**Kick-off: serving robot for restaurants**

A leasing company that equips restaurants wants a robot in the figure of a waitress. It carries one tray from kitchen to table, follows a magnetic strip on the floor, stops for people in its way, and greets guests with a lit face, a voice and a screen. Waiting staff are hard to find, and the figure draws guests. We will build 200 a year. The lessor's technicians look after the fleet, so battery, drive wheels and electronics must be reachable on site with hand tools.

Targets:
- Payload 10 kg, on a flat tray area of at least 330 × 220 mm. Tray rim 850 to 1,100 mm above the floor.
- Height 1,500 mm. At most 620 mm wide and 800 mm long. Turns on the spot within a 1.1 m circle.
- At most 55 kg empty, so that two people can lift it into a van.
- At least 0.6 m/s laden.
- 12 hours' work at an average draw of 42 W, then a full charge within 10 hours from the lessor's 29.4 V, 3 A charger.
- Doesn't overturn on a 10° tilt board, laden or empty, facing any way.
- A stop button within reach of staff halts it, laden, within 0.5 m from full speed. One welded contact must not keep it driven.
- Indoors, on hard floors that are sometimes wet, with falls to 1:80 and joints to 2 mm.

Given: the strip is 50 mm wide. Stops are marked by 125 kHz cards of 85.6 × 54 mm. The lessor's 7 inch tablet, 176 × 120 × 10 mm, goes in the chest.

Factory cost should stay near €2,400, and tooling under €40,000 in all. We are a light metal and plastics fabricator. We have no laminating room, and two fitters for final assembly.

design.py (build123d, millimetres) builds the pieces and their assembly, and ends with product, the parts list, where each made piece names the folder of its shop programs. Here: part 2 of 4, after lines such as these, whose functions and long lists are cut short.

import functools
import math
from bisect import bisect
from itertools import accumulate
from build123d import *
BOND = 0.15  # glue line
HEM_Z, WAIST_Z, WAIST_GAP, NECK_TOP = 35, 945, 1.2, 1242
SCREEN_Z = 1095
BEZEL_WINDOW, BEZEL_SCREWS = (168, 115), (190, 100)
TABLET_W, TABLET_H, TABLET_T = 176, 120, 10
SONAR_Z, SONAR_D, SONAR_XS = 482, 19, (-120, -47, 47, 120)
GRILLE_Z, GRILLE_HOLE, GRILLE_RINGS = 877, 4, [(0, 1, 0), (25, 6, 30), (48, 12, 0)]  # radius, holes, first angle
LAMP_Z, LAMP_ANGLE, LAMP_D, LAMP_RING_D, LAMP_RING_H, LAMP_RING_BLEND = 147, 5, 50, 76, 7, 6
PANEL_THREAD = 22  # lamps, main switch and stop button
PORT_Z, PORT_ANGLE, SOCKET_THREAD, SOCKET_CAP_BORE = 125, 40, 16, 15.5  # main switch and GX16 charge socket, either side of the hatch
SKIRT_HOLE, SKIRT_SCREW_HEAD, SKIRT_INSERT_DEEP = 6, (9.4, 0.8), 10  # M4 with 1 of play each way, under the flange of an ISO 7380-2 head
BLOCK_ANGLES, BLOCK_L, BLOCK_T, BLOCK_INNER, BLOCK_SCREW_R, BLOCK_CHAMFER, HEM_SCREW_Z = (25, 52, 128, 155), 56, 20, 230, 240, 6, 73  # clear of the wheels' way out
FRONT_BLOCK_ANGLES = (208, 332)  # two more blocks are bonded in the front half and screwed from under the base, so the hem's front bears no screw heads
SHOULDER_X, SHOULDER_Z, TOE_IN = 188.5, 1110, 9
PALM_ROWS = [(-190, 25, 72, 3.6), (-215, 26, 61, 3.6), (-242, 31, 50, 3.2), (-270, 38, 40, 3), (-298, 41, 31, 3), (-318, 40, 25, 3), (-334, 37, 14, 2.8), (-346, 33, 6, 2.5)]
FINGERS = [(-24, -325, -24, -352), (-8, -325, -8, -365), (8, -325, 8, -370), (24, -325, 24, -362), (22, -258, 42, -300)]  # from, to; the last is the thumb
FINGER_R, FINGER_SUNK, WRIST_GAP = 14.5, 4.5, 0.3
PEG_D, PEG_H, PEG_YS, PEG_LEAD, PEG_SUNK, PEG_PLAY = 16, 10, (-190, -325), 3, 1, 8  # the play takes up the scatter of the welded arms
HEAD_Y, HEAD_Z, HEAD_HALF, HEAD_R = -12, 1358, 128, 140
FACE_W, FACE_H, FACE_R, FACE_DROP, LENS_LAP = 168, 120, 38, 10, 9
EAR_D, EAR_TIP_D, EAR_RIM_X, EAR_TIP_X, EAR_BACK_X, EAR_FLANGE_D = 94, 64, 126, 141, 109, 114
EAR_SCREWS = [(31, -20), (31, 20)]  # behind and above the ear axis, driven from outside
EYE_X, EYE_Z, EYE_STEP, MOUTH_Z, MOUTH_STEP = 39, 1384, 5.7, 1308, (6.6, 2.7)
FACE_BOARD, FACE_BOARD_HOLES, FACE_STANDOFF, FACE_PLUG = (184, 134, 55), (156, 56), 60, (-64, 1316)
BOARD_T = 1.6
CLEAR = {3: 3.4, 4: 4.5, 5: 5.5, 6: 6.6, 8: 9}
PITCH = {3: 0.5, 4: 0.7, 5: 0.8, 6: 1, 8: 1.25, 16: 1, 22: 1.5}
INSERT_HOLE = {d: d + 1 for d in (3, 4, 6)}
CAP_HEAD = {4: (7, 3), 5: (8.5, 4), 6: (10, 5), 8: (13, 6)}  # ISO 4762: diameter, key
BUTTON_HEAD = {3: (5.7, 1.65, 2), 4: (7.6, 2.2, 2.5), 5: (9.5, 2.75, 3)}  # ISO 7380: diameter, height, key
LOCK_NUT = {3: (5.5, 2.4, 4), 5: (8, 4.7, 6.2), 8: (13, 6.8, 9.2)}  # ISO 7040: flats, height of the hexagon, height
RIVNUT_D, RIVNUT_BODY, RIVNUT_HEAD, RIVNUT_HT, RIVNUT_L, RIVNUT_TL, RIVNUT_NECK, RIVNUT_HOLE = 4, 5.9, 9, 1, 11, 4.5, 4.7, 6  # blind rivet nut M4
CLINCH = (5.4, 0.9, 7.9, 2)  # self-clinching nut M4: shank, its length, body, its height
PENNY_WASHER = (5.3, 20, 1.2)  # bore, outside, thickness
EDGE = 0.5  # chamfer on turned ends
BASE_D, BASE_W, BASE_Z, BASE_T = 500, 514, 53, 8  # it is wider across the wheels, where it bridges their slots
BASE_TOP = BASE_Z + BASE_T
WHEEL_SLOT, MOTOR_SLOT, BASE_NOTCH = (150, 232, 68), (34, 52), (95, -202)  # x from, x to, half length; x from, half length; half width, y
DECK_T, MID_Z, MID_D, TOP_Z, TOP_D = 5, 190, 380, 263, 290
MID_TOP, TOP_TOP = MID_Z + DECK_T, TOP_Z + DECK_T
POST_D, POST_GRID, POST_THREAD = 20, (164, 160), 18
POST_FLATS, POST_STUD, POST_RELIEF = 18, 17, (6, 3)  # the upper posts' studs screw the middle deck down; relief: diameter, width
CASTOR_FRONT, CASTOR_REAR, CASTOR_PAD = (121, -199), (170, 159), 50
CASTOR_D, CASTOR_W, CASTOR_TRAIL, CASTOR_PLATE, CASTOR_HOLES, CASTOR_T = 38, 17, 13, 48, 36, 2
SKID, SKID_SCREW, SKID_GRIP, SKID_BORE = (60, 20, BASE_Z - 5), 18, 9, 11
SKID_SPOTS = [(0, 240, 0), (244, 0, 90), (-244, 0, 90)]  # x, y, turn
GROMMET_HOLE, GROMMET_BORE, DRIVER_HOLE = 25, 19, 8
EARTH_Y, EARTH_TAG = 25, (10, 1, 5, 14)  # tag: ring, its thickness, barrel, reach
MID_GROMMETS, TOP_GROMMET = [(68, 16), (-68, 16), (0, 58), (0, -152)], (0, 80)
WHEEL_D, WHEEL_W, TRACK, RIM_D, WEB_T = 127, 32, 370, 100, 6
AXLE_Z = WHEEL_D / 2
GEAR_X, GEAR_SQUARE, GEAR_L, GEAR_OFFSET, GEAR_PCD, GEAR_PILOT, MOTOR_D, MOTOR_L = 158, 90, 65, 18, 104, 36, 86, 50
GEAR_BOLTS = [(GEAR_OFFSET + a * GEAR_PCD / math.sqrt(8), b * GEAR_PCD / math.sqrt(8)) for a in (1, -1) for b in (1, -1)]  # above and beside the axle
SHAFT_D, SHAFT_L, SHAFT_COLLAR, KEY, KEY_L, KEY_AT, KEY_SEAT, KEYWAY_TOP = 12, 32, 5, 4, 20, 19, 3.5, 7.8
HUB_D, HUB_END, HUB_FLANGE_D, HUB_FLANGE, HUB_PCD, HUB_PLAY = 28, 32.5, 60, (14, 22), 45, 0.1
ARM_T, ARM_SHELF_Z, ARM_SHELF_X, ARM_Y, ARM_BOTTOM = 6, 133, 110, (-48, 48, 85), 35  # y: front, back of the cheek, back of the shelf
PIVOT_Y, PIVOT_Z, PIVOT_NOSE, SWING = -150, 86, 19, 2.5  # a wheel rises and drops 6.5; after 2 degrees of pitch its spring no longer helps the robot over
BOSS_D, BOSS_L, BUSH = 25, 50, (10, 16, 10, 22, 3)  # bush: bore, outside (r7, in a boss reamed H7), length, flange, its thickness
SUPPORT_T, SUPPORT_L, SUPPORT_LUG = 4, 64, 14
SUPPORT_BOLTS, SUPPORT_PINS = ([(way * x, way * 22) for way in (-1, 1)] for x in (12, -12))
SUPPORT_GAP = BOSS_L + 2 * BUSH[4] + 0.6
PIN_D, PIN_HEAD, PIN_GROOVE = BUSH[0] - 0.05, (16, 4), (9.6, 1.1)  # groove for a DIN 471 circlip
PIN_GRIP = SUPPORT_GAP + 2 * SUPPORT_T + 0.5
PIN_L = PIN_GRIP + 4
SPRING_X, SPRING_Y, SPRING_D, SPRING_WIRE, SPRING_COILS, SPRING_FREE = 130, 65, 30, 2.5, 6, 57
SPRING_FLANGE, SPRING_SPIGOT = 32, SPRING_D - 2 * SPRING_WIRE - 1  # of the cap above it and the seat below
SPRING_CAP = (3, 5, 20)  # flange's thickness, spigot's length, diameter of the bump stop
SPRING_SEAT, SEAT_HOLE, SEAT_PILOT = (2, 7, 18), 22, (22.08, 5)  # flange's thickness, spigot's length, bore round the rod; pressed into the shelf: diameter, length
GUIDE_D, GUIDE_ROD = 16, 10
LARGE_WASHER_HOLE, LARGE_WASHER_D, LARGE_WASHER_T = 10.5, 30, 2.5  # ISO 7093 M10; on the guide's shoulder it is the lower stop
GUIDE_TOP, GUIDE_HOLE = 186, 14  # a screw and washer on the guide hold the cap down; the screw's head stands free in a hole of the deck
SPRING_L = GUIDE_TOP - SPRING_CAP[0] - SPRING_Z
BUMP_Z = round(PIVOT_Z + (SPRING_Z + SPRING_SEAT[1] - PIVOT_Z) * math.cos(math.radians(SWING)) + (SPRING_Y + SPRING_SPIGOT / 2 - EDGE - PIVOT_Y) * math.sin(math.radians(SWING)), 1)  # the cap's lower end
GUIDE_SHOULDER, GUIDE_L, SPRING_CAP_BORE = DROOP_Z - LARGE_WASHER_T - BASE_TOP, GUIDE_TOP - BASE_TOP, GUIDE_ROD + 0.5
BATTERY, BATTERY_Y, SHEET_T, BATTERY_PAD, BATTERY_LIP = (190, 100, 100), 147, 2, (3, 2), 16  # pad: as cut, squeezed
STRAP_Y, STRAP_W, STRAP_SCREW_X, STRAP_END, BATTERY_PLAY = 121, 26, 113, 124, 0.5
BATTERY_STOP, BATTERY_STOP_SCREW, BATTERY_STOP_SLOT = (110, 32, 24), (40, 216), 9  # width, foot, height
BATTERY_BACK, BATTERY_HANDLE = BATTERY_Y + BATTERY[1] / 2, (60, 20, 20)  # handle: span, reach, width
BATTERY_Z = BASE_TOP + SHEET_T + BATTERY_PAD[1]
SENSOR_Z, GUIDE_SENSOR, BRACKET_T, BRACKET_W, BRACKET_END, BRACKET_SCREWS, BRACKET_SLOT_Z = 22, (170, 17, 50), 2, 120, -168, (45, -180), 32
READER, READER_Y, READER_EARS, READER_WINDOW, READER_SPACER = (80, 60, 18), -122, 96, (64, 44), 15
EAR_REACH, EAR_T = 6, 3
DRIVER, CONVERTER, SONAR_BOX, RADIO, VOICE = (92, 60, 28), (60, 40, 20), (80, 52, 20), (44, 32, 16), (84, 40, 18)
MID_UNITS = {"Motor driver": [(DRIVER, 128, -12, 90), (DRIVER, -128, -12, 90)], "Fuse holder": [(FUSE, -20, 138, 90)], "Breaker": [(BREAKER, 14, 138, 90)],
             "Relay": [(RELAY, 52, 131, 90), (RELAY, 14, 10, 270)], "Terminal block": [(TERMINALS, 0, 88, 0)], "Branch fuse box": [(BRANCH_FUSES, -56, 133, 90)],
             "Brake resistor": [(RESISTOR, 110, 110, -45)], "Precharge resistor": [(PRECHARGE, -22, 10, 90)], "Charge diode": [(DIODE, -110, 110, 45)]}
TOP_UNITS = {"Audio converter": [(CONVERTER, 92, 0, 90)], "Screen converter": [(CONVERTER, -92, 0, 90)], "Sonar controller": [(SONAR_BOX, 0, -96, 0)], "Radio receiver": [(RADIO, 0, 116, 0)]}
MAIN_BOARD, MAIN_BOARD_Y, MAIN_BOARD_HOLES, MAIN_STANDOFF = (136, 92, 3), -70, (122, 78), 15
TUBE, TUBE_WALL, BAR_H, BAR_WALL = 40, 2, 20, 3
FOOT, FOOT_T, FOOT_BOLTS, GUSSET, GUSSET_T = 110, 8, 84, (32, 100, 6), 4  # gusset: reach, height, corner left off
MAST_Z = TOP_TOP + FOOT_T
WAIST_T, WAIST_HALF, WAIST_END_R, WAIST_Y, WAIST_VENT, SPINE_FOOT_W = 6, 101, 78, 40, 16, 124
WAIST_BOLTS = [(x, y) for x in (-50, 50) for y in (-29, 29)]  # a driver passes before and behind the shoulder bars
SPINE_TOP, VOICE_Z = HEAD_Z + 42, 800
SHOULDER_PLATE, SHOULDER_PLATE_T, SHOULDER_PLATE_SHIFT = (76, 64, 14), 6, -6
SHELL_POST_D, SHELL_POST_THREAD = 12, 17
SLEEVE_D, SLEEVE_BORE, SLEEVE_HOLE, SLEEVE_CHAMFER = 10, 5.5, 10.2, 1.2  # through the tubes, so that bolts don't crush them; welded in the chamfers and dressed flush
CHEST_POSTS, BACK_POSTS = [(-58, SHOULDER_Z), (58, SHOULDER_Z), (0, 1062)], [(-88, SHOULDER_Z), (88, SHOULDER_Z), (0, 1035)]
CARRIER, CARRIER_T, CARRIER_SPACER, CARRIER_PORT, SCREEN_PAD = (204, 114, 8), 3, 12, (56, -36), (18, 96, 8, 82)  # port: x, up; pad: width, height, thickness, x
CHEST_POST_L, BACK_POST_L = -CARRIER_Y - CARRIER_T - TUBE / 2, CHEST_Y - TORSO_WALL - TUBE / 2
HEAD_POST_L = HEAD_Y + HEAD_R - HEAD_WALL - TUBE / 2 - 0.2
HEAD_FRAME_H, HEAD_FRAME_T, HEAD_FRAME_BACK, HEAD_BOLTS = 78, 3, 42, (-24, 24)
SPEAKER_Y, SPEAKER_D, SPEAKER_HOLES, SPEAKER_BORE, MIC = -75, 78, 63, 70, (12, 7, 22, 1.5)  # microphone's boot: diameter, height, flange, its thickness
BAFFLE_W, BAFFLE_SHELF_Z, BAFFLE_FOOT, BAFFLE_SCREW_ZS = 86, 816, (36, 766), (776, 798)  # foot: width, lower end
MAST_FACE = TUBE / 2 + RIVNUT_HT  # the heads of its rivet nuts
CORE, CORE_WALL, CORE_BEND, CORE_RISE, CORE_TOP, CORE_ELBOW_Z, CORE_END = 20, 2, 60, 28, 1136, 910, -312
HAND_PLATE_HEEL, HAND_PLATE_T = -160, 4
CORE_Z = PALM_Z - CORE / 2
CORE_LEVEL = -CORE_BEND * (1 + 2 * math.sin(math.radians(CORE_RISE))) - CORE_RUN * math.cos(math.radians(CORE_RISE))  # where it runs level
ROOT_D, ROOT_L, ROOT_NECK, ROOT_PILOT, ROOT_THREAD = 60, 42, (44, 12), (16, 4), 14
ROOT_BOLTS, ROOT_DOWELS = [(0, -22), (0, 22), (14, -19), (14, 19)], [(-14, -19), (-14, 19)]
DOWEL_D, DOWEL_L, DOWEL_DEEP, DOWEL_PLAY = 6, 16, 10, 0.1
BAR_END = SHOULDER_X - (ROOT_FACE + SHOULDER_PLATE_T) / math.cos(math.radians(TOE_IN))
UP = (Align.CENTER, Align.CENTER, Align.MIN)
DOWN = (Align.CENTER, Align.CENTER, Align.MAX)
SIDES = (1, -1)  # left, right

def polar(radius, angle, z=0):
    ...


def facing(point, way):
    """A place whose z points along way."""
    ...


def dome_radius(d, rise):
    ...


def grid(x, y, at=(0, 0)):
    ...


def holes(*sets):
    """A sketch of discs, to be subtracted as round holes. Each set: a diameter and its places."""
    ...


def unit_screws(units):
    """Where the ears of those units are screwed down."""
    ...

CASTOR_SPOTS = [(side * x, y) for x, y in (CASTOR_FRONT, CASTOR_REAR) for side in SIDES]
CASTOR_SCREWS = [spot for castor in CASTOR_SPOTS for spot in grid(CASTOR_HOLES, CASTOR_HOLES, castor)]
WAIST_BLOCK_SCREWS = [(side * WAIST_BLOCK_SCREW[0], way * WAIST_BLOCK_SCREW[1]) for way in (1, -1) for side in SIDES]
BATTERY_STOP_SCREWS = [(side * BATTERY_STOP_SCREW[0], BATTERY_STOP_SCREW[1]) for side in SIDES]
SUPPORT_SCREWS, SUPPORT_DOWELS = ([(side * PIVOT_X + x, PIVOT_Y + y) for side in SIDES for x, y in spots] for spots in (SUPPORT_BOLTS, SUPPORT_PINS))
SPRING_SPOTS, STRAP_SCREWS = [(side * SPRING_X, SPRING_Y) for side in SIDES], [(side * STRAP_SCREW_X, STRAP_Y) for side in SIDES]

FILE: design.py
SENSOR_SCREWS, READER_SCREWS = [(side * BRACKET_SCREWS[0], BRACKET_SCREWS[1]) for side in SIDES], [(side * READER_EARS / 2, READER_Y) for side in SIDES]
BLOCK_SCREWS = [polar(BLOCK_SCREW_R, angle)[:2] for angle in BLOCK_ANGLES + FRONT_BLOCK_ANGLES]
SKID_SCREWS = [(x + dx, y + dy) for x, y, turn in SKID_SPOTS for dx, dy, _ in (polar(SKID_SCREW, turn), polar(-SKID_SCREW, turn))]
BASE_TAPS = [(4, READER_SCREWS), (5, CASTOR_SCREWS + STRAP_SCREWS + BATTERY_STOP_SCREWS + SENSOR_SCREWS + [(0, EARTH_Y)]), (6, SUPPORT_SCREWS + SKID_SCREWS)]
MAIN_BOARD_SCREWS = grid(*MAIN_BOARD_HOLES)
BOARD_SPOTS = [(x, y + MAIN_BOARD_Y) for x, y in MAIN_BOARD_SCREWS]
MID_TAPS, TOP_TAPS = [(4, unit_screws(MID_UNITS))], [(4, unit_screws(TOP_UNITS))]


def make_base_plate():
    with BuildPart() as plate:
        with BuildSketch() as outline:
            SlotOverall(BASE_W, BASE_D)
            with Locations((0, BASE_NOTCH[1])):  # no steel round the guide sensor
                Rectangle(2 * BASE_NOTCH[0], BASE_D, align=(Align.CENTER, Align.MAX), mode=Mode.SUBTRACT)
            for side in SIDES:
                with Locations((side * (WHEEL_SLOT[0] + WHEEL_SLOT[1]) / 2, 0)):
                    Rectangle(WHEEL_SLOT[1] - WHEEL_SLOT[0], 2 * WHEEL_SLOT[2], mode=Mode.SUBTRACT)
                with Locations((side * (MOTOR_SLOT[0] + WHEEL_SLOT[1]) / 2, 0)):
                    Rectangle(WHEEL_SLOT[1] - MOTOR_SLOT[0], 2 * MOTOR_SLOT[1], mode=Mode.SUBTRACT)
            with Locations((0, READER_Y)):
                Rectangle(*READER_WINDOW, mode=Mode.SUBTRACT)
            fillet([v for v in outline.vertices() if abs(v.Y) < BASE_D / 2 - 1], 4)
            with Locations(*CASTOR_SPOTS):
                RectangleRounded(CASTOR_PAD, CASTOR_PAD, 8)
            add(holes(*BASE_TAPS, (CLEAR[8], grid(*POST_GRID)), (CLEAR[6], SPRING_SPOTS + BLOCK_SCREWS), (DOWEL_D, SUPPORT_DOWELS)), mode=Mode.SUBTRACT)
        extrude(amount=BASE_T)
    return plate.part


def make_skid():
    """Its top lies under the base plate, at z = 0. The screws' heads are sunk deep, so that short screws hold it."""
    long, wide, high = SKID
    with BuildPart() as skid:
        Box(long, wide, high, align=DOWN)
        fillet(skid.edges().filter_by(Axis.Z), 4)
        with Locations((-SKID_SCREW, 0, 0), (SKID_SCREW, 0, 0)):
            Cylinder(CLEAR[6] / 2, high, align=DOWN, mode=Mode.SUBTRACT)
        with Locations((-SKID_SCREW, 0, -SKID_GRIP), (SKID_SCREW, 0, -SKID_GRIP)):
            Cylinder(SKID_BORE / 2, high, align=DOWN, mode=Mode.SUBTRACT)
    return skid.part


def make_middle_deck():
    with BuildPart() as deck:
        with BuildSketch():
            Circle(MID_D / 2)
            add(holes(*MID_TAPS, (CLEAR[8], grid(*POST_GRID)), (GUIDE_HOLE, SPRING_SPOTS), (GROMMET_HOLE, MID_GROMMETS), (CLEAR[4], BOARD_SPOTS)), mode=Mode.SUBTRACT)
        extrude(amount=DECK_T)
    return deck.part


def make_top_deck():
    with BuildPart() as deck:
        with BuildSketch():
            Circle(TOP_D / 2)
            add(holes(*TOP_TAPS, (CLEAR[8], grid(*POST_GRID) + grid(FOOT_BOLTS, FOOT_BOLTS)), (GROMMET_HOLE, [TOP_GROMMET])), mode=Mode.SUBTRACT)
            add(holes((DRIVER_HOLE, BOARD_SPOTS)), mode=Mode.SUBTRACT)  # a driver reaches the main board's screws
        extrude(amount=DECK_T)
    return deck.part


def tap_hole(d, depth):
    """A blind tapped hole that goes down from z = 0: the thread, and the drilled hole past it."""
    core, drilled = (d - PITCH[d]) / 2, depth + 3 * PITCH[d]
    with BuildPart(mode=Mode.PRIVATE) as hole:
        with BuildSketch(Plane.XZ):
            Polygon((0, 0), (d / 2, 0), (d / 2, -depth), (core, -depth), (core, -drilled), (0, -drilled - core * math.tan(math.radians(31))), align=None)
        revolve(axis=Axis.Z)
    return hole.part


def post(d, length, thread, depth):
    """A round post, tapped at both ends."""
    with BuildPart() as bar:
        Cylinder(d / 2, length, align=UP)
        chamfer(bar.edges().filter_by(GeomType.CIRCLE), EDGE)
        with Locations(Pos(0, 0, length), Rot(180, 0, 0)):
            add(tap_hole(thread, depth), mode=Mode.SUBTRACT)
    return bar.part


def make_lower_post():
    return post(POST_D, MID_Z - BASE_TOP, 8, POST_THREAD)


UPPER_POST_L, POST_CORNERS = TOP_Z - MID_TOP, math.ceil(POST_FLATS / math.cos(math.radians(30)))


def make_upper_post():
    """Hexagon bar; its shoulder is z = 0, with the M8 stud below."""
    flat, corner, stud, (neck, wide) = POST_FLATS / 2, POST_CORNERS / 2, 8 / 2, POST_RELIEF
    with BuildPart() as bar:
        add(turned((0, -POST_STUD), (stud - 1, -POST_STUD), (stud, 1 - POST_STUD), (stud, -wide), (neck / 2, -wide), (neck / 2, 0), (flat, 0), (corner, corner - flat),
                   (corner, UPPER_POST_L - corner + flat), (flat, UPPER_POST_L), (0, UPPER_POST_L)))
        with BuildSketch(Plane.XY.offset(-POST_STUD)):
            RegularPolygon(flat, 6, major_radius=False)
        extrude(amount=POST_STUD + UPPER_POST_L, mode=Mode.INTERSECT)
        with Locations((0, 0, UPPER_POST_L)):
            add(tap_hole(8, POST_THREAD), mode=Mode.SUBTRACT)
    return bar.part


def make_chest_post():
    return post(SHELL_POST_D, CHEST_POST_L, 5, SHELL_POST_THREAD)


def make_back_post():
    return post(SHELL_POST_D, BACK_POST_L, 5, SHELL_POST_THREAD)


def make_head_post():
    return post(SHELL_POST_D, HEAD_POST_L, 5, SHELL_POST_THREAD)


def folded(corners, t):
    """The section of a sheet t thick, bent at an inside radius of t, round its middle line."""
    with BuildSketch(mode=Mode.PRIVATE) as section:
        with BuildLine():
            middle = FilletPolyline(*corners, radius=1.5 * t)
        trace(middle, line_width=t)
    return section.sketch.clean()


def mirrored(*corners):
    """A middle line that runs from its left end to its right end, from the corners of its right half."""
    return [(-x, y) for x, y in corners] + list(reversed(corners))


SUPPORT_LINE = mirrored(((SUPPORT_GAP + SUPPORT_T) / 2, PIVOT_Z - BASE_TOP + SUPPORT_LUG), ((SUPPORT_GAP + SUPPORT_T) / 2, SUPPORT_T / 2))
STRAP_X, LIP_Y = BATTERY[0] / 2 + BATTERY_PLAY + SHEET_T / 2, BATTERY[1] / 2 + BOND + SHEET_T / 2
BATTERY_TRAY_LINE = [(-LIP_Y, BATTERY_LIP), (-LIP_Y, SHEET_T / 2), (BATTERY[1] / 2 - 2, SHEET_T / 2)]
BATTERY_STOP_LINE = [(BATTERY_Y + LIP_Y, BATTERY_STOP[2]), (BATTERY_Y + LIP_Y, SHEET_T / 2), (BATTERY_BACK + BATTERY_STOP[1], SHEET_T / 2)]
STRAP_LINE = mirrored((STRAP_END, SHEET_T / 2), (STRAP_X, SHEET_T / 2), (STRAP_X, BATTERY[2] + BATTERY_PAD[1] + BATTERY_PLAY + SHEET_T / 2))
BRACKET_LINE = [(BRACKET_END, BASE_Z - BRACKET_T / 2), (BASE_NOTCH[1] - BRACKET_T / 2, BASE_Z - BRACKET_T / 2), (BASE_NOTCH[1] - BRACKET_T / 2, SENSOR_Z)]
HEAD_FRAME_LINE = mirrored((EAR_BACK_X - HEAD_FRAME_T / 2, HEAD_FRAME_BACK), (EAR_BACK_X - HEAD_FRAME_T / 2, -(TUBE + HEAD_FRAME_T) / 2 - HEAD_Y))
NOSE_FOOT = tuple(Vector(PIVOT_Y, PIVOT_Z) + Vector(polar(PIVOT_NOSE, SWING - 90)))[:2]  # from here the nose's lower edge rises, to clear the base as the wheel drops
ARM_CHEEK = [(ARM_Y[0], ARM_SHELF_Z + ARM_T), (ARM_Y[0], PIVOT_Z + PIVOT_NOSE), (PIVOT_Y, PIVOT_Z + PIVOT_NOSE), NOSE_FOOT, (ARM_Y[0], NOSE_FOOT[1] + (ARM_Y[0] - NOSE_FOOT[0]) * math.tan(math.radians(SWING))),
             (ARM_Y[0], ARM_BOTTOM), (ARM_Y[1], ARM_BOTTOM), (ARM_Y[1], PIVOT_Z - PIVOT_NOSE), (ARM_Y[2], PIVOT_Z + PIVOT_NOSE), (ARM_Y[2], ARM_SHELF_Z + ARM_T)]
ARM_LINE = [(GEAR_X + ARM_T / 2, ARM_BOTTOM), (GEAR_X + ARM_T / 2, ARM_SHELF_Z + ARM_T / 2), (ARM_SHELF_X, ARM_SHELF_Z + ARM_T / 2)]
ARM_TAPS = [(y, AXLE_Z + up) for up, y in GEAR_BOLTS]


def swing_arm_cheek():
    """y and z of the upright part."""
    with BuildSketch(mode=Mode.PRIVATE) as cheek:
        Polygon(*ARM_CHEEK, align=None)
        with Locations((PIVOT_Y, PIVOT_Z)):
            Circle(PIVOT_NOSE)
        fillet([v for v in cheek.vertices() if v.Y < ARM_SHELF_Z and v.X > NOSE_FOOT[0] + 1], 6)
        add(holes((BOSS_D + 0.3, [(PIVOT_Y, PIVOT_Z)]), (GEAR_PILOT + 0.3, [(0, AXLE_Z)])), mode=Mode.SUBTRACT)
    return cheek.sketch


def make_left_swing_arm():
    with BuildPart() as arm:
        with BuildSketch(Plane.XZ):
            add(folded(ARM_LINE, ARM_T))
        extrude(amount=2 * BASE_D, both=True)
        with BuildSketch(Plane.YZ):
            add(swing_arm_cheek())
            add(holes((6, ARM_TAPS)), mode=Mode.SUBTRACT)
        extrude(amount=BASE_D, mode=Mode.INTERSECT)
        with BuildSketch(Plane.XY.offset(ARM_SHELF_Z)):
            with Locations((SPRING_X, SPRING_Y)):
                Circle(SEAT_HOLE / 2)
        extrude(amount=ARM_T, mode=Mode.SUBTRACT)
    return arm.part


def make_right_swing_arm():
    return mirror(make_left_swing_arm(), Plane.YZ)


def make_pivot_boss():
    with BuildPart() as boss:
        Cylinder(BOSS_D / 2, BOSS_L, align=UP)
        Hole(BUSH[1] / 2)
        chamfer(boss.edges().filter_by(GeomType.CIRCLE), EDGE)
    return boss.part


def make_pivot_support():
    with BuildPart() as support:
        with BuildSketch(Plane.XZ):
            add(folded(SUPPORT_LINE, SUPPORT_T))
        extrude(amount=SUPPORT_L / 2, both=True)
        fillet(support.edges().filter_by(Axis.X).group_by(Axis.Z)[-1], SUPPORT_LUG - 2)
        with Locations(Location((0, 0, PIVOT_Z - BASE_TOP), (0, 90, 0))):
            Cylinder(BUSH[0] / 2, 2 * PIN_GRIP, mode=Mode.SUBTRACT)
        with BuildSketch():
            add(holes((CLEAR[6], SUPPORT_BOLTS), (DOWEL_D + DOWEL_PLAY, SUPPORT_PINS)))
        extrude(amount=SUPPORT_T, mode=Mode.SUBTRACT)
    return support.part


def turned(*profile):
    """A piece turned about z from its outline: radius, height."""
    with BuildPart() as part:
        with BuildSketch(Plane.XZ):
            Polygon(*profile, align=None)
        revolve(axis=Axis.Z)
    return part.part


def make_pivot_pin():
    """The head bears on z = 0."""
    r, head, groove, end = PIN_D / 2, PIN_HEAD[0] / 2, PIN_GRIP + PIN_GROOVE[1], PIN_L
    return turned((0, -PIN_HEAD[1]), (head - EDGE, -PIN_HEAD[1]), (head, EDGE - PIN_HEAD[1]), (head, 0), (r, 0), (r, PIN_GRIP), (PIN_GROOVE[0] / 2, PIN_GRIP), (PIN_GROOVE[0] / 2, groove),
                  (r, groove), (r, end - 1), (r - 1, end), (0, end))


def make_spring_guide():
    r, rod, shoulder, top = GUIDE_D / 2, GUIDE_ROD / 2, GUIDE_SHOULDER, GUIDE_L
    with BuildPart() as guide:
        add(turned((0, 0), (r - EDGE, 0), (r, EDGE), (r, shoulder), (rod, shoulder), (rod, top - EDGE), (rod - EDGE, top), (0, top)))
        add(tap_hole(6, ROOT_THREAD), rotation=(180, 0, 0), mode=Mode.SUBTRACT)
        with Locations((0, 0, top)):
            add(tap_hole(5, ROOT_THREAD), mode=Mode.SUBTRACT)
    return guide.part


def make_spring_cap():
    """Its top lies on z = 0, under the guide's washer. The spigot centres the spring; the lower end is the bump stop."""
    (thick, long, stop), flange, spigot = SPRING_CAP, SPRING_FLANGE / 2, SPRING_SPIGOT / 2
    bore, low, lead = SPRING_CAP_BORE / 2, BUMP_Z - GUIDE_TOP, spigot - stop / 2
    return turned((bore, 0), (bore, low), (stop / 2, low), (stop / 2, -thick - long - lead), (spigot, -thick - long), (spigot, -thick), (flange, -thick), (flange, 0))


def make_spring_seat():
    """Its flange lies on the arm's shelf, at z = 0. The spigot centres the spring, and the bore swings clear of the rod."""
    (thick, long, bore), (pilot, deep), flange, spigot = SPRING_SEAT, SEAT_PILOT, SPRING_FLANGE / 2, SPRING_SPIGOT / 2
    return turned((bore / 2, -deep), (pilot / 2 - EDGE, -deep), (pilot / 2, EDGE - deep), (pilot / 2, 0), (flange, 0), (flange, thick), (spigot, thick), (spigot, thick + long - EDGE),
                  (spigot - EDGE, thick + long), (bore / 2, thick + long))


def make_spring():
    with BuildPart() as spring:
        Cylinder(SPRING_D / 2, SPRING_L, align=UP)
        Hole(SPRING_D / 2 - SPRING_WIRE)
    return spring.part


def make_wheel_hub():
    """z is counted from the gearhead's face."""
    r, flange, bore, (back, front) = (HUB_D - HUB_PLAY) / 2, HUB_FLANGE_D / 2, SHAFT_D / 2, HUB_FLANGE
    with BuildPart() as hub:
        add(turned((bore, SHAFT_COLLAR + EDGE), (bore + EDGE, SHAFT_COLLAR), (r - EDGE, SHAFT_COLLAR), (r, SHAFT_COLLAR + EDGE), (r, back), (flange - EDGE, back), (flange, back + EDGE),
                   (flange, front - EDGE), (flange - EDGE, front), (r, front), (r, HUB_END - 1), (r - 1, HUB_END), (bore, HUB_END)))
        Box(KEYWAY_TOP, KEY, 2 * HUB_END, align=(Align.MIN, Align.CENTER, Align.CENTER), mode=Mode.SUBTRACT)
        with PolarLocations(HUB_PCD / 2, 4, 45):
            Cylinder(5 / 2, 2 * HUB_END, mode=Mode.SUBTRACT)
    return hub.part


def make_battery_tray():
    with BuildPart() as tray:
        with BuildSketch(Plane.YZ):
            add(folded(BATTERY_TRAY_LINE, SHEET_T))
        extrude(amount=BATTERY[0] / 2 - 5, both=True)
        with BuildSketch():
            add(tray_ears())
        extrude(amount=SHEET_T)
    return tray.part


def tray_ears():
    with BuildSketch(mode=Mode.PRIVATE) as ears:
        with Locations((0, STRAP_Y - BATTERY_Y)):
            RectangleRounded(2 * STRAP_END, STRAP_W, 4)
            with GridLocations(2 * STRAP_SCREW_X, 0, 2, 1):
                Circle(CLEAR[5] / 2, mode=Mode.SUBTRACT)
    return ears.sketch


def make_battery_strap():
    with BuildPart() as strap:
        with BuildSketch(Plane.XZ):
            add(folded(STRAP_LINE, SHEET_T))
        extrude(amount=STRAP_W / 2, both=True)
        with GridLocations(2 * STRAP_SCREW_X, 0, 2, 1):
            Cylinder(CLEAR[5] / 2, 4 * SHEET_T, mode=Mode.SUBTRACT)
    return strap.part


def make_battery_stop():
    with BuildPart() as stop:
        with BuildSketch(Plane.YZ):
            add(folded(BATTERY_STOP_LINE, SHEET_T))
        extrude(amount=BATTERY_STOP[0] / 2, both=True)
        with BuildSketch():  # slots let it be pushed up against the pack
            with Locations(*BATTERY_STOP_SCREWS):
                SlotOverall(BATTERY_STOP_SLOT, CLEAR[5], rotation=90)
        extrude(amount=SHEET_T, mode=Mode.SUBTRACT)
    return stop.part


def pad(width, length, thick):
    with BuildPart() as foam:
        with BuildSketch():
            RectangleRounded(width, length, 4)
        extrude(amount=thick)
    return foam.part


def make_battery_pad():
    return pad(BATTERY[0] - 14, BATTERY[1] - 6, BATTERY_PAD[0])


def make_screen_pad():
    return pad(*SCREEN_PAD[:3])


def make_sensor_bracket():
    y, z = BRACKET_LINE[1]
    with BuildPart() as bracket:
        with BuildSketch(Plane.YZ):
            add(folded(BRACKET_LINE, BRACKET_T))
        extrude(amount=BRACKET_W / 2, both=True)
        with Locations(*[(*spot, z) for spot in SENSOR_SCREWS]):
            Cylinder(CLEAR[5] / 2, BRACKET_T, mode=Mode.SUBTRACT)
        with BuildSketch(Plane.XZ.offset(-y)):  # slots set the sensor's height
            with Locations(*[(x, BRACKET_SLOT_Z) for x, _ in SENSOR_SCREWS]):
                SlotOverall(11, CLEAR[4], rotation=90)
        extrude(amount=BRACKET_T, both=True, mode=Mode.SUBTRACT)
    return bracket.part


# ---------------------------------------------------------------- Mast, spine and arm cores
def plate(width, length, radius, thick, *cut):
    with BuildPart() as flat:
        with BuildSketch():
            RectangleRounded(width, length, radius)
            add(holes(*cut), mode=Mode.SUBTRACT)
        extrude(amount=thick)
    return flat.part


def box_tube(width, height, wall=TUBE_WALL):
    with BuildSketch(mode=Mode.PRIVATE) as section:
        RectangleRounded(width, height, 1.5 * wall)
        RectangleRounded(width - 2 * wall, height - 2 * wall, 0.5 * wall, mode=Mode.SUBTRACT)
    return section.sketch


def make_mast_foot():
    return plate(FOOT, FOOT, 10, FOOT_T, (CLEAR[8], grid(FOOT_BOLTS, FOOT_BOLTS)), (WAIST_VENT, [(0, 0)]))


def make_gusset():
    reach, high, corner = GUSSET
    with BuildPart() as gusset:
        with BuildSketch():
            Polygon((corner, 0), (reach, 0), (reach, corner), (corner, high), (0, high), (0, corner), align=None)
        extrude(amount=GUSSET_T)
    return gusset.part


VOICE_SCREWS = [VOICE_Z + way * (VOICE[0] / 2 + EAR_REACH) for way in (-1, 1)]
SPINE_HOLES = [CHEST_POSTS[2][1], BACK_POSTS[2][1], HEAD_Z, *(HEAD_Z + up for up in HEAD_BOLTS)]
BAR_HOLES = [CHEST_POSTS[1][0], BACK_POSTS[1][0]]


def make_mast():
    with BuildPart() as mast:
        with BuildSketch(Plane.XY.offset(MAST_Z)):
            add(box_tube(TUBE, TUBE))
        extrude(amount=WAIST_Z - WAIST_T - MAST_Z)
        with Locations(*[facing((TUBE / 2, 0, z), (1, 0, 0)) for z in VOICE_SCREWS], *[facing((0, -TUBE / 2, z), (0, -1, 0)) for z in BAFFLE_SCREW_ZS]):
            Hole(RIVNUT_HOLE / 2, 2 * TUBE_WALL)
    return mast.part


def make_waist_flange():
    """The skirt's four upper blocks are screwed up against it."""
    with BuildPart() as flange:
        with BuildSketch() as outline:
            SlotOverall(2 * WAIST_HALF, 2 * WAIST_END_R)
            Rectangle(BASE_D, 2 * WAIST_Y, mode=Mode.INTERSECT)
            fillet([v for v in outline.vertices() if abs(v.Y) > 1], 6)
            add(holes((6, WAIST_BOLTS), (CLEAR[6], WAIST_BLOCK_SCREWS), (WAIST_VENT, [(0, 0)])), mode=Mode.SUBTRACT)
        extrude(amount=WAIST_T)
    return flange.part


def make_spine_foot():
    return plate(SPINE_FOOT_W, 2 * WAIST_Y, 6, WAIST_T, (CLEAR[6], WAIST_BOLTS), (WAIST_VENT, [(0, 0)]))


def make_spine():
    with BuildPart() as spine:
        with BuildSketch(Plane.XY.offset(WAIST_Z + WAIST_T)):
            add(box_tube(TUBE, TUBE))
        extrude(amount=SPINE_TOP - WAIST_Z - WAIST_T)
        with Locations(*[facing((0, 0, z), (0, 1, 0)) for z in SPINE_HOLES]):
            Cylinder(SLEEVE_HOLE / 2, 2 * TUBE, mode=Mode.SUBTRACT)
    return spine.part


def make_shoulder_bar():
    with BuildPart() as bar:
        with BuildSketch(Plane.YZ.offset(TUBE / 2)):
            add(box_tube(TUBE, BAR_H, BAR_WALL))
        extrude(amount=SHOULDER_X)
        split(bisect_by=Plane((BAR_END, 0, 0), z_dir=polar(1, -TOE_IN)), keep=Keep.BOTTOM)
        with Locations(*[facing((x, 0, 0), (0, 1, 0)) for x in BAR_HOLES]):
            Cylinder(SLEEVE_HOLE / 2, 2 * TUBE, mode=Mode.SUBTRACT)
    return bar.part


def make_crush_sleeve():
    with BuildPart() as sleeve:
        Cylinder(SLEEVE_D / 2, TUBE)
        chamfer(sleeve.edges().filter_by(GeomType.CIRCLE), SLEEVE_CHAMFER)
        Hole(SLEEVE_BORE / 2)
    return sleeve.part


def on_shoulder_plate(spots):
    return [(x - SHOULDER_PLATE_SHIFT, y) for x, y in spots]


def make_shoulder_plate():
    return plate(*SHOULDER_PLATE, SHOULDER_PLATE_T, (CLEAR[6], on_shoulder_plate(ROOT_BOLTS)), (DOWEL_D + DOWEL_PLAY, on_shoulder_plate(ROOT_DOWELS)), (ROOT_PILOT[0] + 0.3, on_shoulder_plate([(0, 0)])))


def make_arm_core():
    with BuildPart() as core:
        with BuildLine(Plane.YZ) as path:
            upper = Line((0, CORE_TOP), (0, CORE_ELBOW_Z))
            elbow = CenterArc((-CORE_BEND, CORE_ELBOW_Z), CORE_BEND, 0, -90 - CORE_RISE)
            wrist = CenterArc((CORE_LEVEL, CORE_Z - CORE_BEND), CORE_BEND, 90 - CORE_RISE, CORE_RISE)
            Line(elbow @ 1, wrist @ 0)
            Line((CORE_LEVEL, CORE_Z), (CORE_END, CORE_Z))
        with BuildSketch(Plane.XY.offset(CORE_TOP)):
            add(box_tube(CORE, CORE, CORE_WALL))
        sweep(path=path.wire())
    return core.part


def make_arm_root():
    """Its face on the shoulder plate is z = 0; the core is welded across its other end."""
    r, (neck, long), (pilot, high) = ROOT_D / 2, ROOT_NECK, ROOT_PILOT
    with BuildPart() as root:
        add(turned((0, -ROOT_L), (neck / 2, -ROOT_L), (neck / 2, long - ROOT_L), (r - 1, long - ROOT_L), (r, long + 1 - ROOT_L), (r, -1), (r - 1, 0), (pilot / 2, 0), (pilot / 2, high - 1), (pilot / 2 - 1, high), (0, high)))
        with Locations(*ROOT_BOLTS):
            add(tap_hole(6, ROOT_THREAD), mode=Mode.SUBTRACT)
        with Locations(*ROOT_DOWELS):  # reamed H7
            add(turned((0, 0), (DOWEL_D / 2, 0), (DOWEL_D / 2, -DOWEL_DEEP - 2), (0, -DOWEL_DEEP - 2 - 0.3 * DOWEL_D)), mode=Mode.SUBTRACT)
    return root.part


def make_hand_plate():
    """The palm of the left hand; turned over, it is the right one. Its heel reaches back under the tray."""
    edge = [(half, y) for y, half, *_ in PALM_ROWS[1:-1]]
    with BuildPart() as palm:
        with BuildSketch() as outline:
            Polygon(*mirrored((edge[0][0], HAND_PLATE_HEEL), *edge), align=None)
            fillet(outline.vertices().group_by(Axis.Y)[-1], 16)
            for x0, y0, x1, y1 in FINGERS:
                SlotCenterPoint(((x0 + x1) / 2, (y0 + y1) / 2), (x1, y1), 2 * math.sqrt(FINGER_R ** 2 - FINGER_SUNK ** 2))
            add(holes((PEG_D + PEG_PLAY, [(0, y) for y in PEG_YS])), mode=Mode.SUBTRACT)
        extrude(amount=HAND_PLATE_T)
    return palm.part


SPEAKER_PLANE = Plane((0, SPEAKER_Y, GRILLE_Z), (1, 0, 0), (0, -1, 0))

SPEAKER_SPOTS = grid(SPEAKER_HOLES, SPEAKER_HOLES, (0, GRILLE_Z))
BAFFLE_LINE = [(SPEAKER_Y - SHEET_T / 2, GRILLE_Z + BAFFLE_W / 2), (SPEAKER_Y - SHEET_T / 2, BAFFLE_SHELF_Z), (-MAST_FACE - SHEET_T / 2, BAFFLE_SHELF_Z), (-MAST_FACE - SHEET_T / 2, BAFFLE_FOOT[1])]


def make_speaker_bracket():
    wide, slim = BAFFLE_W / 2, BAFFLE_FOOT[0] / 2
    with BuildPart() as bracket:
        with BuildSketch(Plane.YZ):
            add(folded(BAFFLE_LINE, SHEET_T))
        extrude(amount=wide, both=True)
        with BuildSketch():  # it narrows toward the mast
            Polygon(*mirrored((wide, SPEAKER_Y - 10), (wide, SPEAKER_Y + 10), (slim, -TUBE / 2 - 12), (slim, 0))[::-1], align=None)
        extrude(amount=WAIST_Z, mode=Mode.INTERSECT)
        with BuildSketch(Plane.XZ):
            add(holes((SPEAKER_BORE, [(0, GRILLE_Z)]), (CLEAR[3], SPEAKER_SPOTS), (CLEAR[4], [(0, z) for z in BAFFLE_SCREW_ZS])))
        extrude(amount=100, mode=Mode.SUBTRACT)
    return bracket.part


def make_tray_peg():
    return turned((0, PEG_SUNK), (0, -PEG_H), (PEG_D / 2 - PEG_LEAD, -PEG_H), (PEG_D / 2, PEG_LEAD - PEG_H), (PEG_D / 2, PEG_SUNK))


def make_screen_carrier():
    return plate(*CARRIER, CARRIER_T, (CLEAR[3], grid(*BEZEL_SCREWS)), (CLEAR[5], [(x, z - SCREEN_Z) for x, z in CHEST_POSTS]), (GROMMET_HOLE, [CARRIER_PORT]))


def make_head_frame():
    """In the head's coordinates."""
    with BuildPart() as frame:
        with BuildSketch():
            add(folded(HEAD_FRAME_LINE, HEAD_FRAME_T))
        extrude(amount=HEAD_FRAME_H / 2, both=True)
        with BuildSketch(Plane.XZ.offset(-HEAD_FRAME_LINE[1][1])):
            add(holes((CLEAR[5], [(0, up) for up in (0, *HEAD_BOLTS)]), (CLEAR[4], grid(*FACE_BOARD_HOLES))))
        extrude(amount=HEAD_FRAME_T, both=True, mode=Mode.SUBTRACT)
        with BuildSketch(Plane.YZ):
            add(holes((CLINCH[0], EAR_SCREWS)))
        extrude(amount=EAR_TIP_X, both=True, mode=Mode.SUBTRACT)
    return frame.part


# ---------------------------------------------------------------- Boards
FACE_BOARD_SCREWS = grid(*FACE_BOARD_HOLES, (0, FACE_DROP))
EYE_LEDS = [(side * EYE_X + way * (k + 0.65) * EYE_STEP, EYE_Z - k * EYE_STEP) for side in SIDES for way in SIDES for k in range(4)]
MOUTH_LEDS = [(k * MOUTH_STEP[0], MOUTH_Z + abs(k) * MOUTH_STEP[1]) for k in range(-3, 4)]


def make_main_board():
    return plate(*MAIN_BOARD, BOARD_T, (4.3, MAIN_BOARD_SCREWS))


def make_face_board():
    return plate(*FACE_BOARD, BOARD_T, (4.3, FACE_BOARD_SCREWS))


# ---------------------------------------------------------------- Bought
def key_socket(flats, top, deep):
    with BuildPart(mode=Mode.PRIVATE) as socket:
        with BuildSketch(Plane.XY.offset(top)):
            RegularPolygon(flats / 2, 6, major_radius=False)
        extrude(amount=-deep)
    return socket.part


def shank(d, length):
    return [(0, -length), (0.4 * d, -length), (d / 2, 0.1 * d - length)]


@functools.cache
def cap_screw(d, length):
    head, key = CAP_HEAD[d]
    return turned(*shank(d, length), (d / 2, 0), (head / 2, 0), (head / 2, 0.9 * d), (head / 2 - 0.1 * d, d), (0, d)) - key_socket(key, d, 0.55 * d)


@functools.cache
def button_screw(d, length):
    head, high, key = BUTTON_HEAD[d]
    with BuildPart() as screw:
        with BuildSketch(Plane.XZ):
            with BuildLine():
                Polyline((0.65 * key, high), (0, high), *shank(d, length), (d / 2, 0), (head / 2, 0), (head / 2, 0.15 * high))
                RadiusArc((0.65 * key, high), (head / 2, 0.15 * high), 0.55 * head)
            make_face()
        revolve(axis=Axis.Z)
        add(key_socket(key, high, 0.6 * high), mode=Mode.SUBTRACT)
    return screw.part


def ring(bore, outside, low, high):
    return turned((bore / 2, low), (outside / 2, low), (outside / 2, high), (bore / 2, high))


def make_skirt_screw():
    flange, thick = SKIRT_SCREW_HEAD
    return button_screw(4, 12) + ring(4, flange, 0, thick)


def make_clinch_nut():
    shank, long, body, high = CLINCH
    return turned((2, -long), (shank / 2, -long), (shank / 2, 0), (body / 2, 0), (body / 2, high), (2, high))


def make_dowel():
    r = DOWEL_D / 2
    return turned((0, 0), (r - 0.3, 0), (r, 1.2), (r, DOWEL_L - 1.2), (r - 0.3, DOWEL_L), (0, DOWEL_L))


def penny_washer():
    return ring(*PENNY_WASHER[:2], 0, PENNY_WASHER[2])


def make_large_washer_washer():
    with BuildPart() as washer:
        Cylinder(LARGE_WASHER_D / 2, LARGE_WASHER_T, align=(Align.CENTER, Align.CENTER, Align.MIN))
        fillet(washer.edges().filter_by(GeomType.CIRCLE).sort_by(Axis.Z)[-1], 0.2 * LARGE_WASHER_T)  # the punch rolls one edge over
        Hole(LARGE_WASHER_HOLE / 2)
    return washer.part


def insert(d, length):
    return ring(d, INSERT_HOLE[d], -length, 0)


def hexagon(flats, high, bore, depth=None, turn=0):
    """A nut, or a standoff that is tapped depth from each end."""
    with BuildPart() as nut:
        Cylinder(0.59 * flats, high, align=UP)
        chamfer(nut.edges().filter_by(GeomType.CIRCLE), min(0.08 * flats, 0.2 * high))
        with BuildSketch():
            RegularPolygon(flats / 2, 6, major_radius=False, rotation=turn)
        extrude(amount=high, mode=Mode.INTERSECT)
        with Locations((0, 0, 0), (0, 0, high)):
            Cylinder(bore / 2, 2 * (depth or high), mode=Mode.SUBTRACT)
    return nut.part


def lock_nut(d):
    flats, nut, high = LOCK_NUT[d]
    return hexagon(flats, nut, d) + turned((d / 2, nut), (0.47 * flats, nut), (0.47 * flats, (nut + 2 * high) / 3), (0.4 * flats, high), (d / 2, high))


def make_rivet_nut():  # drawn before its neck is folded behind the wall
    with BuildPart() as nut:
        Cylinder(RIVNUT_HEAD / 2, RIVNUT_HT, align=UP)
        Cylinder(RIVNUT_BODY / 2, RIVNUT_L - RIVNUT_HT, align=DOWN)
        chamfer(nut.faces().sort_by(Axis.Z)[0].edges(), 0.4)
        with Locations((0, 0, (RIVNUT_HT - RIVNUT_L) / 2 - 0.3)):
            with PolarLocations(RIVNUT_BODY / 2, 24):  # straight knurl
                Box(0.3, 0.06 * RIVNUT_BODY, RIVNUT_L - RIVNUT_HT - 0.6, mode=Mode.SUBTRACT)
        Cylinder(RIVNUT_D / 2, 3 * RIVNUT_L, mode=Mode.SUBTRACT)
        with Locations((0, 0, RIVNUT_HT - RIVNUT_L + RIVNUT_TL)):  # the neck that folds
            Cylinder(RIVNUT_NECK / 2, RIVNUT_L, align=UP, mode=Mode.SUBTRACT)
    return nut.part


def make_circlip():
    with BuildPart() as clip:
        with BuildSketch():
            with Locations((0, 0.3)):
                Circle(6.3)
            with Locations((-2.7, -6), (2.7, -6)):
                Circle(1.7)
                Circle(0.75, mode=Mode.SUBTRACT)
            Circle(PIN_GROOVE[0] / 2, mode=Mode.SUBTRACT)
            Rectangle(2.4, 10, align=(Align.CENTER, Align.MAX), mode=Mode.SUBTRACT)
        extrude(amount=1)
    return clip.part


def make_bush():
    bore, outside, length, flange, thick = BUSH
    return turned((bore / 2, thick - length), (outside / 2 - 0.4, thick - length), (outside / 2, thick + 0.4 - length), (outside / 2, 0), (flange / 2, 0), (flange / 2, thick), (bore / 2, thick))


def grommet(panel):
    bore, hole, lip = GROMMET_BORE / 2, GROMMET_HOLE / 2, GROMMET_HOLE / 2 + 3
    return turned((bore, -3), (hole - 0.5, -3), (hole + 1.2, 0), (hole, 0), (hole, panel), (lip, panel), (lip - 1, panel + 2), (bore, panel + 2))


def make_gearmotor_case():
    """The shaft's axis is z, the mounting face z = 0; x points up."""
    with BuildPart() as case:
        with BuildSketch():
            with Locations((GEAR_OFFSET, 0)):
                RectangleRounded(GEAR_SQUARE, GEAR_SQUARE, 8)
            add(holes((CLEAR[6], GEAR_BOLTS)), mode=Mode.SUBTRACT)
        extrude(amount=-GEAR_L)
        with Locations((GEAR_OFFSET, 0, -GEAR_L)):
            Cylinder(MOTOR_D / 2, MOTOR_L, align=DOWN)
        chamfer(case.edges().group_by(Axis.Z)[0], 3)
        with Locations(Location((GEAR_OFFSET + MOTOR_D / 2, 0, -GEAR_L - MOTOR_L / 2), (0, 90, 0))):  # lead outlet
            Cylinder(7, 8)
        Cylinder(GEAR_PILOT / 2, SHAFT_COLLAR - 1, align=UP)
        Cylinder(7.55, 40.2, mode=Mode.SUBTRACT)
    return case.part


KEY_PLANE = Plane((KEY_SEAT, 0, KEY_AT), (0, 0, 1), (1, 0, 0))


def make_key():
    with BuildPart() as key:
        with BuildSketch():
            SlotOverall(KEY_L, KEY)
        extrude(amount=KEY)
        chamfer(key.faces().filter_by(Plane.XY).edges(), 0.2)
    return key.part


def make_gearmotor_shaft():
    with BuildPart() as shaft:
        add(turned((0, -20), (7.5, -20), (7.5, SHAFT_COLLAR), (SHAFT_D / 2, SHAFT_COLLAR), (SHAFT_D / 2, SHAFT_L - EDGE), (SHAFT_D / 2 - EDGE, SHAFT_L), (0, SHAFT_L)))
        with BuildSketch(KEY_PLANE):
            SlotOverall(KEY_L, KEY)
        extrude(amount=KEY, mode=Mode.SUBTRACT)
        with Locations((0, 0, SHAFT_L)):
            Hole(5 / 2, 13)
    return shaft.part


WHEEL_MID = TRACK / 2 - GEAR_X


def make_wheel_rim():
    with BuildPart() as rim:
        add(ring(RIM_D - 10, RIM_D, WHEEL_MID - WHEEL_W / 2, WHEEL_MID + WHEEL_W / 2))
        add(ring(HUB_D, RIM_D - 2, HUB_FLANGE[1], HUB_FLANGE[1] + WEB_T))
        with PolarLocations(HUB_PCD / 2, 4, 45):
            Hole(CLEAR[5] / 2)
        with PolarLocations(0.36 * RIM_D, 8):
            Hole(5.5)
    return rim.part


def make_tyre():
    with BuildPart() as tyre:
        add(ring(RIM_D, WHEEL_D, WHEEL_MID - WHEEL_W / 2, WHEEL_MID + WHEEL_W / 2))
        fillet(tyre.edges().filter_by(GeomType.CIRCLE).group_by(SortBy.RADIUS)[-1], 6)
    return tyre.part


CASTOR_AXLE, CASTOR_CROWN, CASTOR_HUB = (0, CASTOR_TRAIL, CASTOR_D / 2 - BASE_Z), -10, CASTOR_W + 4


def make_castor_plate():
    """The plate's top is z = 0; the roller trails toward +y."""
    with BuildPart() as top:
        with Locations((0, 0, -CASTOR_T)):
            add(plate(CASTOR_PLATE, CASTOR_PLATE, 5, CASTOR_T, (CLEAR[5], grid(CASTOR_HOLES, CASTOR_HOLES))))
        add(turned((0, -CASTOR_T), (12, -CASTOR_T), (15, -5.9), (4, -5.9), (4, -12.2), (6, -12.2), (4, -14), (0, -14)))  # upper race and king pin
    return top.part


def make_castor_fork():
    with BuildPart() as fork:
        with BuildSketch(Plane.XZ):
            x = (CASTOR_HUB + CASTOR_T) / 2
            add(folded([(-x, -BASE_Z), (-x, CASTOR_CROWN - CASTOR_T / 2), (x, CASTOR_CROWN - CASTOR_T / 2), (x, -BASE_Z)], CASTOR_T))
        extrude(amount=CASTOR_D, both=True)
        with BuildSketch(Plane.YZ):
            Polygon((-16, CASTOR_CROWN), (-16, CASTOR_CROWN - 5), (CASTOR_TRAIL - 5, CASTOR_AXLE[2] - 5), (CASTOR_TRAIL + 7, CASTOR_AXLE[2]), (16, CASTOR_CROWN), align=None)
            with Locations(CASTOR_AXLE[1:]):
                Circle(7.5)
        extrude(amount=CASTOR_D, both=True, mode=Mode.INTERSECT)
        add(turned((0, CASTOR_CROWN), (16, CASTOR_CROWN), (15, -6), (0, -6)))  # lower race
        Cylinder(4.1, 30, mode=Mode.SUBTRACT)
        with Locations(facing(CASTOR_AXLE, (1, 0, 0))):  # riveted axle
            Cylinder(2.5, CASTOR_HUB + 2 * CASTOR_T + 1)
    return fork.part


def make_castor_roller():
    with BuildPart() as roller:
        with Locations(facing(CASTOR_AXLE, (1, 0, 0))):
            Cylinder(CASTOR_D / 2, CASTOR_W)
            fillet(roller.edges().filter_by(GeomType.CIRCLE), 3)
            Cylinder(7, CASTOR_HUB - 0.4)
            Cylinder(2.6, CASTOR_HUB, mode=Mode.SUBTRACT)
    return roller.part


SOCKET, SOCKET_H = (9, 7), 5


def unit(size, *sockets):
    """A cased unit with two ears. Its keyed sockets stand on top."""
    length, width, high = size
    with BuildPart() as case:
        add(plate(length + 4 * EAR_REACH, min(width, 24), 4, EAR_T, (CLEAR[4], [(way * (length / 2 + EAR_REACH), 0) for way in (-1, 1)])))
        with BuildSketch():
            RectangleRounded(length, width, 3)
        extrude(amount=high)
        chamfer(case.edges().group_by(Axis.Z)[-1], 1)
        with Locations(*[(*spot, high) for spot in sockets]):
            Box(*SOCKET, SOCKET_H, align=UP)
    return case.part


UNIT_SOCKETS = {"Motor driver": [(-30, 0), (0, 0), (30, 0)], "Fuse holder": [(-10, 0), (10, 0)], "Breaker": [(-9, 0), (9, 0)], "Relay": [(-7, -7), (-7, 7), (7, 7), (7, -7)],
                "Branch fuse box": [(12, 6), (-12, -6), (12, -6), (-12, 6)], "Brake resistor": [(-18, 0), (18, 0)], "Precharge resistor": [(-8, 0), (8, 0)], "Charge diode": [(-11, 0), (11, 0)],
                "Terminal block": [(x, 0) for x in range(-40, 41, 10)], "Audio converter": [(-18, 0), (18, 0)], "Screen converter": [(-18, 0), (18, 0)],
                "Sonar controller": [(-30, 0), (-15, 0), (15, 0), (30, 0), (0, 0)], "Radio receiver": [(0, 0)], "Voice module": [(-30, 0), (-15, 0), (15, 0), (30, 0)]}


def make_unit(name):
    return unit(VOICE if name == "Voice module" else (MID_UNITS | TOP_UNITS)[name][0][0], *UNIT_SOCKETS[name])


BATTERY_PLUGS = [(x, BATTERY_BACK + SOCKET_H, BATTERY_Z + 60) for x in (-58, -66)]  # plus, minus; all its sockets face the hatch
CHARGE_PLUG = (-78, BATTERY_BACK + SOCKET_H, BATTERY_Z + 40)


def make_battery():
    with BuildPart() as pack:
        with Locations((0, BATTERY_Y, BATTERY_Z)):
            Box(*BATTERY, align=UP)
        fillet(pack.edges(), 5)
        with Locations(*[facing(spot, (0, -1, 0)) for spot in (*BATTERY_PLUGS, CHARGE_PLUG)]):
            Box(*SOCKET, SOCKET_H, align=UP)
        span, reach, wide = BATTERY_HANDLE
        with BuildSketch(Plane.XY.offset(BATTERY_Z + BATTERY[2] / 2)):  # a loop of webbing to pull it out by
            with Locations((0, BATTERY_BACK)):
                RectangleRounded(span, 2 * reach, 14)
                RectangleRounded(span - 4, 2 * reach - 4, 12, mode=Mode.SUBTRACT)
        extrude(amount=wide / 2, both=True)
    return pack.part


GUIDE_BACK = BASE_NOTCH[1] - BRACKET_T


def make_guide_sensor():
    with BuildPart() as sensor:
        with Locations((0, GUIDE_BACK, SENSOR_Z)):
            Box(*GUIDE_SENSOR, align=(Align.CENTER, Align.MAX, Align.MIN))
        fillet(sensor.edges().filter_by(Axis.X), 2)
        with Locations((0, GUIDE_BACK - GUIDE_SENSOR[1] / 2, SENSOR_Z + GUIDE_SENSOR[2])):
            Cylinder(6, SOCKET_H, align=UP)
        with Locations(*[facing((x, GUIDE_BACK, BRACKET_SLOT_Z), (0, 1, 0)) for x, _ in SENSOR_SCREWS]):
            Hole(4 / 2, 9)
    return sensor.part


def make_card_reader():
    """Hangs by its ears, whose top is z = 0."""
    with BuildPart() as reader:
        with Locations((0, 0, -EAR_T)):
            add(plate(READER_EARS + 2 * EAR_REACH, 20, 4, EAR_T, (CLEAR[4], [(x, 0) for x, _ in READER_SCREWS])))
        with BuildSketch():
            RectangleRounded(*READER[:2], 6)
        extrude(amount=-READER[2])
        Box(*SOCKET, SOCKET_H, align=UP)
    return reader.part


SONAR_L, STEM_L, PANEL_NUT = 18, 18, {22: (27, 5), 16: (19, 3)}  # nuts: flats, height


def make_sonar():
    """The barb of its rubber sleeve springs out behind the wall."""
    r = SONAR_D / 2
    return turned((0, -SONAR_L), (r - 1, -SONAR_L), (r, 1 - SONAR_L), (r, -10), (r + 0.7, -5), (r, -5), (r, 0), (r + 2.5, 0), (r + 2.5, 1), (r + 0.5, 3), (r - 2, 3), (r - 2, 2.5), (0, 2.5))


def make_lamp():
    with BuildPart() as lamp:
        with BuildSketch(Plane.XZ):
            with BuildLine():
                Polyline((0, 10), (0, -LAMP_RING_H - STEM_L), (PANEL_THREAD / 2, -LAMP_RING_H - STEM_L), (PANEL_THREAD / 2, 0), (LAMP_D / 2, 0), (LAMP_D / 2, 2))
                RadiusArc((0, 10), (LAMP_D / 2, 2), dome_radius(LAMP_D, 8))
            make_face()
        revolve(axis=Axis.Z)
    return lamp.part


def panel_nut(thread):
    return hexagon(*PANEL_NUT[thread], thread)


def make_main_switch():
    r = PANEL_THREAD / 2
    return turned((0, -STEM_L - 10), (r - 2, -STEM_L - 10), (r - 2, -STEM_L), (r, -STEM_L), (r, 0), (r + 2, 0), (r + 2, 1), (r, 2.5), (r - 3, 2.5), (r - 3, 4), (0, 4))


def make_charge_socket():
    """GX16 with female contacts, sunk in their insulator; the charger's plug has the pins."""
    r = SOCKET_THREAD / 2
    with BuildPart() as socket:
        add(turned((0, -STEM_L), (r, -STEM_L), (r, 0), (r + 1.5, 0), (r + 1.5, 2), (r, 2), (r, 7), (r - 1.4, 7), (r - 1.4, -3), (r - 2.2, -3), (r - 2.2, 6), (0, 6)))
        with Locations((0, 0, -3)):
            with PolarLocations(3.4, 3):
                Cylinder(1.1, 10, align=UP, mode=Mode.SUBTRACT)
    return socket.part


def make_socket_cap():  # its strap is left off
    r, bore = SOCKET_THREAD / 2, SOCKET_CAP_BORE / 2
    return turned((0, 7), (bore, 7), (bore, 2), (r + 1.5, 2), (r + 1.5, 8), (r + 0.5, 9), (0, 9))


STOP_COLLAR, STOP_COLLAR_H, STOP_HEAD, STOP_HEAD_H, STOP_RISE, STOP_TRAVEL = 29.5, 11, 40, 19, 39, 5
STOP_PANEL, STOP_STEM, STOP_NUT, STOP_NUT_H, STOP_DEEP, STOP_BLOCK, STOP_BLOCK_PITCH, STOP_SCREW = 2, 13, 29, 6, 47, (9.7, 38), 10, 5.5


def make_stop_body():
    with BuildPart() as body:
        Cylinder(STOP_COLLAR / 2, STOP_COLLAR_H, align=UP)
        fillet(body.edges().group_by(Axis.Z)[-1], 1.2)
        Cylinder(PANEL_THREAD / 2, STOP_STEM, align=DOWN)
        with Locations((0, 0, STOP_COLLAR_H)):  # the head's stem slides here
            Cylinder(0.41 * PANEL_THREAD + 0.15, 2 * STOP_TRAVEL + 2, mode=Mode.SUBTRACT)
    return body.part


def make_stop_head():
    with BuildPart() as head:
        with Locations((0, 0, STOP_RISE)):
            Cylinder(STOP_HEAD / 2, STOP_HEAD_H, align=DOWN)
        fillet(head.edges().group_by(Axis.Z)[-1], 0.5 * STOP_HEAD_H)
        fillet(head.edges().group_by(Axis.Z)[0], 1.5)
        with Locations((0, 0, STOP_COLLAR_H - 0.8)):
            Cylinder(0.41 * PANEL_THREAD, STOP_RISE - STOP_COLLAR_H - 2, align=UP)
        with BuildSketch(Plane.XY.offset(STOP_RISE)):  # arrows show the way to release it
            for angle in (0, 120, 240):
                SlotArc(CenterArc((0, 0), 0.19 * STOP_HEAD, angle, 60, mode=Mode.PRIVATE), 0.035 * STOP_HEAD)
                with Locations(Location(polar(0.19 * STOP_HEAD, angle), (0, 0, angle + 30))):
                    RegularPolygon(0.07 * STOP_HEAD, 3)
        extrude(amount=-0.7, mode=Mode.SUBTRACT)
    return head.part


def make_stop_nut():
    with BuildPart() as nut:
        with BuildSketch(Plane.XY.offset(-STOP_PANEL)):
            Circle(STOP_NUT / 2)
            with PolarLocations(STOP_NUT / 2, 12):
                Circle(0.05 * STOP_NUT, mode=Mode.SUBTRACT)
            Circle(PANEL_THREAD / 2, mode=Mode.SUBTRACT)
        extrude(amount=-STOP_NUT_H)
    return nut.part


def make_stop_contacts():
    with BuildPart() as contacts:
        with BuildSketch(Plane.XY.offset(-STOP_STEM)):
            RectangleRounded(STOP_COLLAR, STOP_COLLAR, 2)
        extrude(amount=-6)
        with GridLocations(STOP_BLOCK_PITCH, 0, 2, 1), Locations((0, 0, -STOP_DEEP)):  # one block for each relay
            Box(*STOP_BLOCK, STOP_DEEP - STOP_STEM - 6, align=UP)
        with GridLocations(STOP_BLOCK_PITCH, STOP_BLOCK[1], 2, 2), Locations((0, 0, 8 - STOP_DEEP)):  # the wires go in here
            Box(4.5, 12, 4.5, mode=Mode.SUBTRACT)
        with GridLocations(STOP_BLOCK_PITCH, STOP_BLOCK[1] - 10, 2, 2):  # sunk terminal screws
            with Locations((0, 0, -STOP_DEEP)):
                Cylinder(STOP_SCREW / 2 + 0.5, 6, mode=Mode.SUBTRACT)
            with Locations((0, 0, 2.2 - STOP_DEEP)):
                Cylinder(STOP_SCREW / 2, 2.4)
            with Locations((0, 0, 1 - STOP_DEEP)):
                Box(STOP_SCREW, 1, 1.6, mode=Mode.SUBTRACT)
    return contacts.part


def make_tablet():
    """Its glass is z = 0; it faces +z."""
    with BuildPart() as tablet:
        with BuildSketch():
            RectangleRounded(TABLET_W, TABLET_H, 6)
        extrude(amount=-TABLET_T)
        with BuildSketch():  # active area of a 7 inch display
            Rectangle(154, 86)
        extrude(amount=-0.2, mode=Mode.SUBTRACT)
        with Locations((*CARRIER_PORT, -TABLET_T)):
            Box(16, 7, SOCKET_H, align=DOWN)
    return tablet.part


SPEAKER_DEEP = 35


def make_speaker():
    """Its gasket's face is z = 0; it sounds toward +z."""
    r = SPEAKER_D / 2
    with BuildPart() as speaker:
        with BuildSketch():
            Circle(r)
            with GridLocations(SPEAKER_HOLES, SPEAKER_HOLES, 2, 2):
                Circle(7)
                Circle(2, mode=Mode.SUBTRACT)
            Circle(r - 4, mode=Mode.SUBTRACT)
        extrude(amount=-2)
        add(turned((0, -14), (10, -17), (r - 4, -1), (r - 3, -1), (28, -21), (25, -21), (25, -SPEAKER_DEEP), (0, -SPEAKER_DEEP)))
    return speaker.part


def make_microphone():
    boot, high, flange, thick = MIC
    return turned((0, thick), (3, thick), (3, 0), (flange / 2, 0), (flange / 2, thick), (boot / 2, thick), (boot / 2, high), (0, high))


def make_earth_tag():
    """The wire leaves toward +y."""
    eye, thick, barrel, reach = EARTH_TAG
    with BuildPart() as tag:
        with BuildSketch():
            Circle(eye / 2)
            Rectangle(barrel - 1, reach - barrel, align=(Align.CENTER, Align.MIN))
            Circle(5.3 / 2, mode=Mode.SUBTRACT)
        extrude(amount=thick)
        with BuildSketch(Plane.XZ.offset(-reach)):
            with Locations((0, barrel / 2 + 0.1)):
                Circle(barrel / 2)
                Circle(barrel / 2 - thick, mode=Mode.SUBTRACT)
        extrude(amount=barrel + 1)
    return tag.part
